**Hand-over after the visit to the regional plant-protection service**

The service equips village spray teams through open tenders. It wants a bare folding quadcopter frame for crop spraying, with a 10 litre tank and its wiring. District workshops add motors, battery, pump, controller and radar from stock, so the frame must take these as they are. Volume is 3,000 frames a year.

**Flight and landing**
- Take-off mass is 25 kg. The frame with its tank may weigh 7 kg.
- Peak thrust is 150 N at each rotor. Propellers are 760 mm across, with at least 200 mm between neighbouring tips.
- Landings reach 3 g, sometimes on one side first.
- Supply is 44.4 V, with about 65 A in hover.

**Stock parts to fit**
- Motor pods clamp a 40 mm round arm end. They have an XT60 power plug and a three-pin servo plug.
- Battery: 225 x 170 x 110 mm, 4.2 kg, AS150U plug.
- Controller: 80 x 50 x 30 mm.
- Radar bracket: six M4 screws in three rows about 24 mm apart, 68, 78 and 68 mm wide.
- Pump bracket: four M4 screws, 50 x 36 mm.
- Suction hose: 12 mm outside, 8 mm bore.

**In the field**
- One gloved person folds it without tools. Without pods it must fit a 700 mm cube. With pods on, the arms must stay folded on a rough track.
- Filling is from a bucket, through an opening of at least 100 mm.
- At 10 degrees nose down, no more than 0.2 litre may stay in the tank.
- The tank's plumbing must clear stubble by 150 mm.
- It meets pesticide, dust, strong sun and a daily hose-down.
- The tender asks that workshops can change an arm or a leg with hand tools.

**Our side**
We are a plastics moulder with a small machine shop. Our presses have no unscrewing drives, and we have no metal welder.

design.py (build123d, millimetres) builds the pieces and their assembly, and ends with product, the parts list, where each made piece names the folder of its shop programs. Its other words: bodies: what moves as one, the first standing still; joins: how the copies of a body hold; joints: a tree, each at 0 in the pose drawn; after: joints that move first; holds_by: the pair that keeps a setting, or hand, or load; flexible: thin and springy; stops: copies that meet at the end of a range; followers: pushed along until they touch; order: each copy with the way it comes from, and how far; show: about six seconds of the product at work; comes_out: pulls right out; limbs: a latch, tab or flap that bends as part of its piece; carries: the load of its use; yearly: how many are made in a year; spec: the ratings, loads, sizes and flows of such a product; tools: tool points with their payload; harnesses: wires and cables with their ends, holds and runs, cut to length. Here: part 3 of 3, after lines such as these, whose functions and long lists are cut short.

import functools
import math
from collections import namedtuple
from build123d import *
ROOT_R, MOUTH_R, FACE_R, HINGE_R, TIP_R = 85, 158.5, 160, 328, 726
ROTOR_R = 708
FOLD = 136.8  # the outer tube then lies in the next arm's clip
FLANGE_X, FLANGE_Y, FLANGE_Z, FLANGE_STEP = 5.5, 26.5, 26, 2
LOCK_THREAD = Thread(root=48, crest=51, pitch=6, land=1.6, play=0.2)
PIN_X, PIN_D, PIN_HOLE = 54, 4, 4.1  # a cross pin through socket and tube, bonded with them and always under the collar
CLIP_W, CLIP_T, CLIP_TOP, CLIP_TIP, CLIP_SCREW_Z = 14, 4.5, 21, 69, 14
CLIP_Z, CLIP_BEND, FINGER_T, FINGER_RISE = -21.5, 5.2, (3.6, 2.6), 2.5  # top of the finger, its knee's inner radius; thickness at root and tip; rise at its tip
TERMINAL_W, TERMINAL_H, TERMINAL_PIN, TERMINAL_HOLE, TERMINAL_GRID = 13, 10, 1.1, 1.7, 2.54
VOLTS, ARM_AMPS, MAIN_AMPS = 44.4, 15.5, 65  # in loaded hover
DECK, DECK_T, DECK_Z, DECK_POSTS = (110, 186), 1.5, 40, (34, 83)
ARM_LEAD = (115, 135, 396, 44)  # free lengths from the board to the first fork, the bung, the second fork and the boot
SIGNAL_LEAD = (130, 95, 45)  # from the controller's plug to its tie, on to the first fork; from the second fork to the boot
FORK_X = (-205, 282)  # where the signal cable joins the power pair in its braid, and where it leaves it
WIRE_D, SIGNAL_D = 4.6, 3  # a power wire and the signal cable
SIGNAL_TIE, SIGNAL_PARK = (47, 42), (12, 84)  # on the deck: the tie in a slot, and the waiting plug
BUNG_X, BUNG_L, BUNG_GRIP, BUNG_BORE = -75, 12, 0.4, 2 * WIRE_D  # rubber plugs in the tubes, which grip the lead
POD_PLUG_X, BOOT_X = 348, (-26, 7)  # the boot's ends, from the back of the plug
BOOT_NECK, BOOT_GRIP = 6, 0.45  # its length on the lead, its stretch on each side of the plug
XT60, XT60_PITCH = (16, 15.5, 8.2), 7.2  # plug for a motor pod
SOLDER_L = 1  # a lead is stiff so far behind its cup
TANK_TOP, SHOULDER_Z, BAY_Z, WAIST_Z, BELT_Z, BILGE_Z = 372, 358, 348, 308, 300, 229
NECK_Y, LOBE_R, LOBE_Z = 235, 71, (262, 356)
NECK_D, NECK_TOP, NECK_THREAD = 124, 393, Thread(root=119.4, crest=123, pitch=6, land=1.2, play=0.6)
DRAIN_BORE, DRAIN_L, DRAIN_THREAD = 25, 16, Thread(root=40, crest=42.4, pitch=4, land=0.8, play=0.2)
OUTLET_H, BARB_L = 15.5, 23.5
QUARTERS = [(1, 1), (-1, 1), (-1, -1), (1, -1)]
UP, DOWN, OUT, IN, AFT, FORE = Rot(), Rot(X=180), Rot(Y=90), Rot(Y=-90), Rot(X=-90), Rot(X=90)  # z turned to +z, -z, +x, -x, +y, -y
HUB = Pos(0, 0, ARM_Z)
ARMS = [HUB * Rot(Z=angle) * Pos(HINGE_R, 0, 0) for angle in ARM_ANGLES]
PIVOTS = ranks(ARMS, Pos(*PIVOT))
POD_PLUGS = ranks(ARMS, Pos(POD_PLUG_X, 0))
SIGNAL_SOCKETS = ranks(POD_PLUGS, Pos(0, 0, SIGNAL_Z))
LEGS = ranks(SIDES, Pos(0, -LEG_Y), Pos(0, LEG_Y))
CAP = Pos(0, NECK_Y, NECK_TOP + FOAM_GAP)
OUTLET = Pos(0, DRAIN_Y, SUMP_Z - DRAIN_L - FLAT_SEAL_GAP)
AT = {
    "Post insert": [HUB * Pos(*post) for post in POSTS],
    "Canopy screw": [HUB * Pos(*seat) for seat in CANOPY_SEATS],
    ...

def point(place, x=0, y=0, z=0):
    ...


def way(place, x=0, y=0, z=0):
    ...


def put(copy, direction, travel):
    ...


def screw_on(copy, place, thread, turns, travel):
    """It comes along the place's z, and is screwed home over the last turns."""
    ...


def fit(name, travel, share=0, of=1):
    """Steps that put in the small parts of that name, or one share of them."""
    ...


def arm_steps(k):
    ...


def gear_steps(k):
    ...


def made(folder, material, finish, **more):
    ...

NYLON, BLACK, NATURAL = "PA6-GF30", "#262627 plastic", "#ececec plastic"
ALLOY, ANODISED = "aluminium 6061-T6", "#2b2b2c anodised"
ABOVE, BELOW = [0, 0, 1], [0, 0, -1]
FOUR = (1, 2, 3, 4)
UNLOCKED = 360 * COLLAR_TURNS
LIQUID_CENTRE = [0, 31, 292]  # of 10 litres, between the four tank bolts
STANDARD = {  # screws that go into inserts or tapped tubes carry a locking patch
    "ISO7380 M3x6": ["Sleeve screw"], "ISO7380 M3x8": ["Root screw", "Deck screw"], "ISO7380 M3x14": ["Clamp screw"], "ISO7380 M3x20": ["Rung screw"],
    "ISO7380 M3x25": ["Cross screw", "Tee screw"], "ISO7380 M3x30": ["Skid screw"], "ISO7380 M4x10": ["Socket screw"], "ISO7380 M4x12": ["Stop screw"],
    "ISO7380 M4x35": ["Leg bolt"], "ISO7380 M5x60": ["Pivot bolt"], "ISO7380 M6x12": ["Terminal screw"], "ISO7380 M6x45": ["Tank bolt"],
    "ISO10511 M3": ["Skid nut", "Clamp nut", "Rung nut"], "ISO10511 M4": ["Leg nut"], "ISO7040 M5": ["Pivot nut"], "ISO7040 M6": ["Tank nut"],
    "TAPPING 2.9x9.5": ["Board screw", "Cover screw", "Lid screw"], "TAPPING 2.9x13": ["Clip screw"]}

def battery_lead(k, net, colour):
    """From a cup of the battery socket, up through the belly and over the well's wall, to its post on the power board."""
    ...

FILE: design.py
def arm_lead(k):
    """Power from the board and throttle from the deck, in one braid through both tubes and round the knuckle, to the plugs that wait for the motor pod."""
    n, arm, grip, (a, b) = k + 1, ARMS[k], BOOT_X[0] + BOOT_NECK / 2, QUARTERS[k]
    out, inward, root = way(arm, x=1), way(arm, x=-1), ROOT_R - HINGE_R
    slack = [point(arm, PIN_X + 60 * j, 10 * (-1) ** j) for j in range(4)]  # the fold draws it out
    deck, (tie_x, tie_y), (park_x, park_y) = HUB * Pos(0, 0, DECK_Z + DECK_T), SIGNAL_TIE, SIGNAL_PARK
    return {
        "name": f"Arm lead {n}", "after": f"Pod plug-{n}",  # made up on the bench, and drawn in as the arm is built
        "ends": {"board": {"board": "Power board-1", "ref": f"J{k + 3}", "keyed": "any outlet serves any arm", "after": f"@arm {n}"},
                 "pod": {"on": f"Pod plug-{n}", "by": "solder", "at": point(POD_PLUGS[k]), "out": inward, "row": way(arm, y=-1), "pitch": XT60_PITCH},
                 # a servo plug, which lies on the deck until the buyer's controller takes it
                 "controller": {"on": "Deck-1", "by": "Dupont 3", "at": point(deck, a * park_x, b * park_y, SIGNAL_D / 2), "out": [0, -b, 0], "row": [1, 0, 0],
                                "keyed": f"sleeve marked M{n}", "after": "Deck-1"},
                 "throttle": {"on": f"Plug boot-{n}", "drawn": f"Signal socket-{n}", "by": "Dupont 3", "at": point(SIGNAL_SOCKETS[k]), "out": inward, "row": way(arm, y=-1),
                              "fitted_in_place": True, "after": f"Signal socket-{n}"}},
        "holds": {"tie": {"tie": "Deck-1", "at": point(deck, a * tie_x, b * tie_y, -DECK_T / 2), "along": [0, -b, 1], "after": "Deck-1"},
                  "root fork": {"at": point(arm, FORK_X[0]), "along": out},
                  "bung": {"by": f"Lead bung-{n}", "at": point(arm, BUNG_X + BUNG_L / 2), "along": out, "after": f"Lead bung-{n}"},
                  "tip fork": {"at": point(arm, FORK_X[1]), "along": out, "body": f"arm {n}"},
                  "boot": {"by": f"Plug boot-{n}", "at": point(POD_PLUGS[k], grip), "along": out, "after": f"Plug boot-{n}"},
                  "signal neck": {"by": f"Plug boot-{n}", "at": point(SIGNAL_SOCKETS[k], grip), "along": out, "after": f"Plug boot-{n}"}},
        "runs": [{"via": ["board", ARM_LEAD[0], point(arm, root), "root fork", ARM_LEAD[1], "bung", ARM_LEAD[2], point(arm), *slack, "tip fork", ARM_LEAD[3], "boot"], "cover": "braid"},
                 ["boot", -grip - SOLDER_L, "pod"],
                 ["controller", SIGNAL_LEAD[0], point(deck, a * (tie_x + park_x) / 2, b * 10, 12), "tie", SIGNAL_LEAD[1], point(arm, root, z=10), "root fork"],
                 ["tip fork", SIGNAL_LEAD[2], "signal neck", -grip, "throttle"]],
        "wires": [["GND", "board.1", "pod.1", "AWG12 silicone black", ARM_AMPS], ["VBAT", "board.2", "pod.2", "AWG12 silicone red", ARM_AMPS]],
        # thin-walled FEP cores; the screen joins the return at the controller's end only
        "cables": [{"kind": "3x0.14 screened robot cable", "d": SIGNAL_D, "from": "controller", "to": "throttle",
                    "cores": [[f"PWM{n}", "1", "1", "white", 0.01], ["+5V", "2", "2", "red", 0.05], ["SGND", "3", "3", "black", 0.05]]}]}


product = {
    "name": "Folding quadcopter frame for crop spraying, 10 litres",
    "yearly": 3000,
    "pieces": {
        "Body": made("body", NYLON, BLACK),
        "Canopy": made("canopy", "ASA", "#f6cb2f plastic"),
        "Canopy gasket": made("canopy_gasket", "rubber EPDM", "black rubber"),
        "Deck": made("deck", "phenolic laminate", BLACK),
        "Power board": made("power_board", "FR4", "green"),
        "Board cover": made("board_cover", "PC-ABS V0", BLACK),
        "Hatch gasket": made("hatch_gasket", "foam", "black foam"),  # self-adhesive closed-cell EPDM sponge
        "Inner tube": made("inner_tube", ALLOY, ANODISED),
        "Root seal": made("root_seal", "rubber EPDM", "black rubber"),
        "Lead bung": made("lead_bung", "rubber EPDM", "black rubber"),
        "Plug boot": made("plug_boot", "rubber EPDM", "black rubber"),
        "Fixed hinge half": made("fixed_half", NYLON, BLACK),
        "Moving hinge half": made("moving_half", NYLON, BLACK),
        "Lock collar": made("lock_collar", NYLON, BLACK),
        "Pivot bush": made("pivot_bush", "brass C360", "brass"),
        "Stowage clip": made("stowage_clip", "PA6", BLACK),
        "Leg socket": made("leg_socket", NYLON, BLACK),
        "Leg": made("leg", ALLOY, ANODISED),
        "Skid": made("skid", ALLOY, ANODISED),
        "Skid tee": made("skid_tee", NYLON, BLACK),
        "Foot": made("foot", "rubber EPDM", "black rubber"),
        "Rung": made("rung", NYLON, BLACK),
        "Rung clamp": made("rung_clamp", NYLON, BLACK),
        "Socket holder": made("socket_holder", NYLON + " V0", BLACK),
        "Holder lid": made("holder_lid", NYLON + " V0", BLACK),
        "Tank": made("tank", "HDPE", NATURAL),
        "Filler neck": made("filler_neck", "HDPE", NATURAL),
        "Outlet spigot": made("outlet_spigot", "HDPE", NATURAL),
        "Tank plug": made("tank_plug", "HDPE", NATURAL),
        "Tank bracket": made("tank_bracket", NYLON, BLACK),
        "Mirrored tank bracket": made("mirrored_tank_bracket", NYLON, BLACK),
        "Battery plate": made("battery_plate", "aluminium 5052-H32", ANODISED),
        "Battery stop": made("battery_stop", NYLON, BLACK),
        "Filler cap": made("filler_cap", "PP", BLACK),
        "Cap seal": made("cap_seal", "foam", "black foam"),  # closed-cell FKM sponge
        "Neck ring": made("neck_ring", "PP", BLACK),
        "Outlet cover": made("outlet_cover", "PP", BLACK),
        "Outlet filter": made("outlet_filter", "PP", "white plastic"),
        "Outlet seal": made("outlet_seal", "rubber FKM", "black rubber"),
        "Outer tube": {"bought": "roll-wrapped 3K carbon fibre tube 40 x 37 x 390, cut and cross-drilled to order", "material": "carbon fibre", "finish": "#39393b plastic", "grams": 110},
        "Arm band": {"bought": "self-adhesive marking film 15 x 38", "material": "PET", "finish": "#f6c244 plastic", "grams": 0.2},
        "Battery socket": {"bought": "AS150U anti-spark battery connector, 70 A, 150 A peak", "material": "PA6", "finish": "#3a3324 plastic", "grams": 22},
        "Pod plug": {"bought": "XT60 plug, female, 30 A", "material": "PA6", "finish": BLACK, "grams": 3.5},
        "Signal socket": {"bought": "JR servo socket with hook, 3 pins at 2.54, 3 A", "material": "PA6", "finish": BLACK, "grams": 0.8},
        "Terminal": {"bought": "PCB power terminal M6, 13 x 13, 16 pins, 180 A", "material": "brass", "finish": "tin", "grams": 12,
                     "threads": [{"male": False, "d": 6, "pitch": 1, "from": [0, 0, TERMINAL_H], "to": [0, 0, 0]}]},
        "Filter mesh": {"bought": "woven wire strainer thimble 20 x 18, 50 mesh", "material": "stainless steel 304", "finish": "stainless steel", "grams": 1},
        "Tank washer": {"bought": "large washer ISO7093 M6, 18 x 1.6", "material": "stainless steel 304", "finish": "stainless steel", "grams": 2.8},
        "Tube pin": {"bought": "ISO2338 4x45", "material": "stainless steel 304", "finish": "stainless steel"},
        "Vent valve": {"bought": "umbrella valve 14 mm, FKM", "material": "rubber FKM", "finish": "black rubber", "grams": 0.4},
        "Strain relief": {"bought": "strain relief bushing, hole 12 x 10.8, round cord 6", "material": "PA6", "finish": BLACK, "grams": 1.6},
        "Terminal washer": {"bought": "spring lock washer M6, DIN 7980, square section, 6.1 x 9.9 x 1.6", "material": "spring steel", "finish": "zinc steel", "grams": 0.6},
        "Cover grommet": {"bought": "rubber grommet, blind, for a 16 mm hole, 16 x 12, 1.5 mm panel", "material": "rubber", "finish": "black rubber", "grams": 1.5, "flexible": True},
        "Collar O-ring": {"bought": "ORING 40x2", "material": "rubber EPDM"},
        "Thrust washer": {"bought": "NYLON M5"},
        "Post insert": {"bought": "INSERT M3x5"},
        "Leg insert": {"bought": "INSERT M4x6"},
        "Tank insert": {"bought": "INSERT M4x6", "material": "brass", "finish": "#202020 nickel"},
        "Plate screw": {"bought": "ISO7380 M4x8", "material": "stainless steel 304", "finish": "blackened steel"},
        "Canopy screw": {"bought": "ISO7380 M3x8", "material": "stainless steel 304", "finish": "blackened steel"},
        **{name: {"bought": size, "material": "stainless steel 304", "finish": "stainless steel"} for size, names in STANDARD.items() for name in names},
    },
    "bodies": {
        "frame": ["Body-1"],
        **{f"arm {n}": [*(f"{name}-{n}" for name in ("Moving hinge half", "Outer tube", "Tube pin", "Plug boot", "Pod plug", "Signal socket")), f"Pivot bush-{4 * n - 1}", f"Pivot bush-{4 * n}"] for n in FOUR},
        **{f"collar {n}": [f"Lock collar-{n}", f"Collar O-ring-{n}"] for n in FOUR},
        "cap": ["Filler cap-1", "Cap seal-1", "Vent valve-1"],
        "cover": ["Outlet cover-1", "Outlet filter-1", "Filter mesh-1", "Outlet seal-1"],
    },
    "joins": [
        # the knurled inserts are melted in with a hot tip
        *([f"{name}-{k + 1}", host, "press"] for name, host in (("Post insert", "Body-1"), ("Leg insert", "Body-1"), ("Tank insert", "Tank-1")) for k in range(len(AT[name]))),
        *([f"Terminal-{n}", "Power board-1", "solder"] for n in (1, 2)),
        *([f"Strain relief-{n}", "Body-1", "snap"] for n in (1, 2)),
        ["Hatch gasket-1", "Body-1", "glue"],
        ["Cover grommet-1", "Board cover-1", "snap"],
        *([f"{name}-{n}", f"Moving hinge half-{n}", "glue"] for name in ("Outer tube", "Tube pin") for n in FOUR),
        *([f"{plug}-{n}", f"{seat}-{n}", "press"] for plug, seat in (("Lead bung", "Inner tube"), ("Plug boot", "Outer tube"), ("Pod plug", "Plug boot")) for n in FOUR),
        *([f"Signal socket-{n}", f"Plug boot-{n}", "press"] for n in FOUR),
        *([f"Arm band-{n}", f"Inner tube-{n}", "glue"] for n in FOUR),
        *([f"Root seal-{n}", f"Inner tube-{n}", "press"] for n in FOUR),  # stretched on
        *([f"Pivot bush-{k + 1}", f"{('Fixed', 'Moving')[k // 2 % 2]} hinge half-{k // 4 + 1}", "press"] for k in range(16)),
        *([f"Foot-{k + 1}", f"Skid-{k // 2 + 1}", "press"] for k in range(4)),  # stretched on
        *([f"Rung clamp-{n}", f"Leg-{n}", "clamp"] for n in FOUR),
        *([f"{name}-{k + 1}", f"Leg-{2 * k + j}", "clamp"] for j, name in enumerate(("Tank bracket", "Mirrored tank bracket"), 1) for k in (0, 1)),
        ["Socket holder-1", "Leg-1", "clamp"],
        *([f"{name}-1", "Tank-1", "weld"] for name in ("Filler neck", "Outlet spigot", "Tank plug")),  # spin welds
        ["Neck ring-1", "Tank-1", "clamp"],
        ["Cap seal-1", "Filler cap-1", "snap"],
        ["Outlet seal-1", "Outlet cover-1", "snap"],
        ["Outlet filter-1", "Filter mesh-1", "overmould"],
        ["Vent valve-1", "Filler cap-1", "snap"],
    ],
    "joints": [
        *({"name": f"fold {n}", "type": "hinge", "on": "frame", "moves": f"arm {n}", "at": point(pivot), "axis": BELOW, "range": [0, FOLD],
           "after": {f"lock {n}": UNLOCKED}, "holds_by": [f"Lock collar-{n}", f"Fixed hinge half-{n}"]} for n, pivot in zip(FOUR, PIVOTS)),
        # a collar leaves its thread after three turns, and slides the rest of its way
        *({"name": f"lock {n}", "type": "screw", "on": f"arm {n}", "moves": f"collar {n}", "at": point(arm), "axis": way(arm, x=1), "pitch": LOCK_THREAD.pitch,
           "range": [0, UNLOCKED], "comes_out": True} for n, arm in zip(FOUR, ARMS)),
        # cap and cover leave their threads before the end of these ranges, and are then lifted away
        {"name": "filler", "type": "screw", "on": "frame", "moves": "cap", "at": point(CAP), "axis": ABOVE, "pitch": NECK_THREAD.pitch, "range": [0, 1440], "comes_out": True},
        {"name": "outlet", "type": "screw", "on": "frame", "moves": "cover", "at": point(OUTLET), "axis": BELOW, "pitch": DRAIN_THREAD.pitch, "range": [0, 1080], "comes_out": True},
    ],
    "stops": [
        *({"joint": f"fold {n}", "at": 0, "between": [f"Outer tube-{n}", f"Fixed hinge half-{n}"]} for n in FOUR),
        *({"joint": f"fold {n % 4 + 1}", "at": FOLD, "between": [f"Outer tube-{n % 4 + 1}", f"Stowage clip-{n}"]} for n in FOUR),
    ],
    "limbs": [{"name": f"finger {n}", "of": f"Stowage clip-{n}", "box": [[-CLIP_W, FLANGE_Y - 1, -30], [CLIP_W, CLIP_TIP + 1, CLIP_Z + CLIP_BEND]],
               "at": point(arm, 0, FLANGE_Y + CLIP_T / 2, CLIP_Z + CLIP_BEND), "axis": way(arm, x=-1), "range": [0, 5.1]} for n, arm in zip(FOUR, ARMS)],
    "followers": [{"joint": f"finger {n}", "between": [f"finger {n}", f"Outer tube-{n % 4 + 1}"], "toward": -1} for n in FOUR],
    "harnesses": [*(arm_lead(k) for k in range(4)), battery_lead(0, "VBAT", "red"), battery_lead(1, "GND", "black")],
    "order": [
        {"put": ["Body-1"]}, *fit("Post insert", 10), *fit("Leg insert", 10),
        {"group": "board", "steps": [{"put": ["Power board-1"]}, *fit("Terminal", 10)]}, put("@board", BELOW, 40), *fit("Board screw", 20),
        put("Hatch gasket-1", BELOW, 20), put("Board cover-1", BELOW, 20), put("Cover grommet-1", BELOW, 10), *fit("Cover screw", 20),
        *(put(f"Leg socket-{n}", BELOW, 20) for n in FOUR), *fit("Socket screw", 12),
        *gear_steps(0), *gear_steps(1),
        {"group": "cap", "steps": [{"put": ["Filler cap-1"]}, put("Cap seal-1", BELOW, 30), put("Vent valve-1", BELOW, 35)]},
        {"group": "filter", "steps": [{"put": ["Filter mesh-1"]}, put("Outlet filter-1", ABOVE, 25)]},
        {"group": "cover", "steps": [{"put": ["Outlet cover-1"]}, put("@filter", ABOVE, 20), put("Outlet seal-1", ABOVE, 25)]},
        {"group": "tank", "steps": [
            {"put": ["Tank-1"]}, put("Filler neck-1", ABOVE, 10), put("Outlet spigot-1", BELOW, 10), put("Tank plug-1", [0, 1, 0], 10),
            *fit("Tank insert", 20), put("Battery plate-1", ABOVE, 40), put("Battery stop-1", ABOVE, 30),
            *fit("Stop screw", 20), *fit("Plate screw", 30), put("Neck ring-1", ABOVE, 45), *fit("Clamp screw", 18, 1, 2), *fit("Clamp nut", 10, 1, 2),
            screw_on("@cover", OUTLET * DOWN, DRAIN_THREAD, 3, 15), screw_on("@cap", CAP, NECK_THREAD, 3, 15)]},
        put("@tank", BELOW, 120), *({"put": [f"Tank nut-{n}"], "path": [[0, 0, 7], way(leg, x=1, z=45)]} for n, leg in zip(FOUR, LEGS)), *fit("Tank washer", 40), *fit("Tank bolt", 60),
        *(step for k in range(4) for step in arm_steps(k)),
        {"group": "inlet", "steps": [{"put": ["Battery socket-1"]}, put("Holder lid-1", [0, 1, 0], 15)]}, put("@inlet", [0, 1, 0], 40), *fit("Lid screw", 12),
        *fit("Strain relief", 20), *fit("Terminal washer", 60), *fit("Terminal screw", 60),
        put("Deck-1", ABOVE, 20), *fit("Deck screw", 12), put("Canopy gasket-1", ABOVE, 50), put("Canopy-1", ABOVE, 70), *fit("Canopy screw", 20),
    ],
    "show": [
        {"move": {f"lock {n}": UNLOCKED for n in FOUR}, "seconds": 1.2},
        {"move": {f"fold {n}": FOLD for n in FOUR}, "seconds": 1.8},
        {"move": {"filler": 1440}, "seconds": 0.8},
        {"move": {"filler": 0, **{f"fold {n}": 0 for n in FOUR}}, "seconds": 1.8},
        {"move": {f"lock {n}": 0 for n in FOUR}, "seconds": 1.2},
    ],
    "tools": [{"on": "Tank-1", "at": LIQUID_CENTRE, "payload_kg": 10}],
    "carries": [{"on": ["Tank-1"], "newtons": 100}, {"on": ["Battery plate-1"], "newtons": 42}],
    "spec": {
        "size": [1055, 1055, 608],
        "grams": 6100,
        "volts": VOLTS,
        "loads": [*({"on": f"Outer tube-{n}", "newtons": 150, "way": ABOVE, "at": point(arm, ROTOR_R - HINGE_R)} for n, arm in zip(FOUR, ARMS)),  # peak thrust
                  {"on": "Tank-1", "newtons": 450, "way": BELOW, "at": LIQUID_CENTRE}],  # liquid, tank and battery in a landing at 3 g
        "flows": [{"of": "water", "bar": 0.02, "in": [0, NECK_Y, TANK_TOP], "out": point(OUTLET, z=1 - BARB_L), "bore": 5}],
    },
}
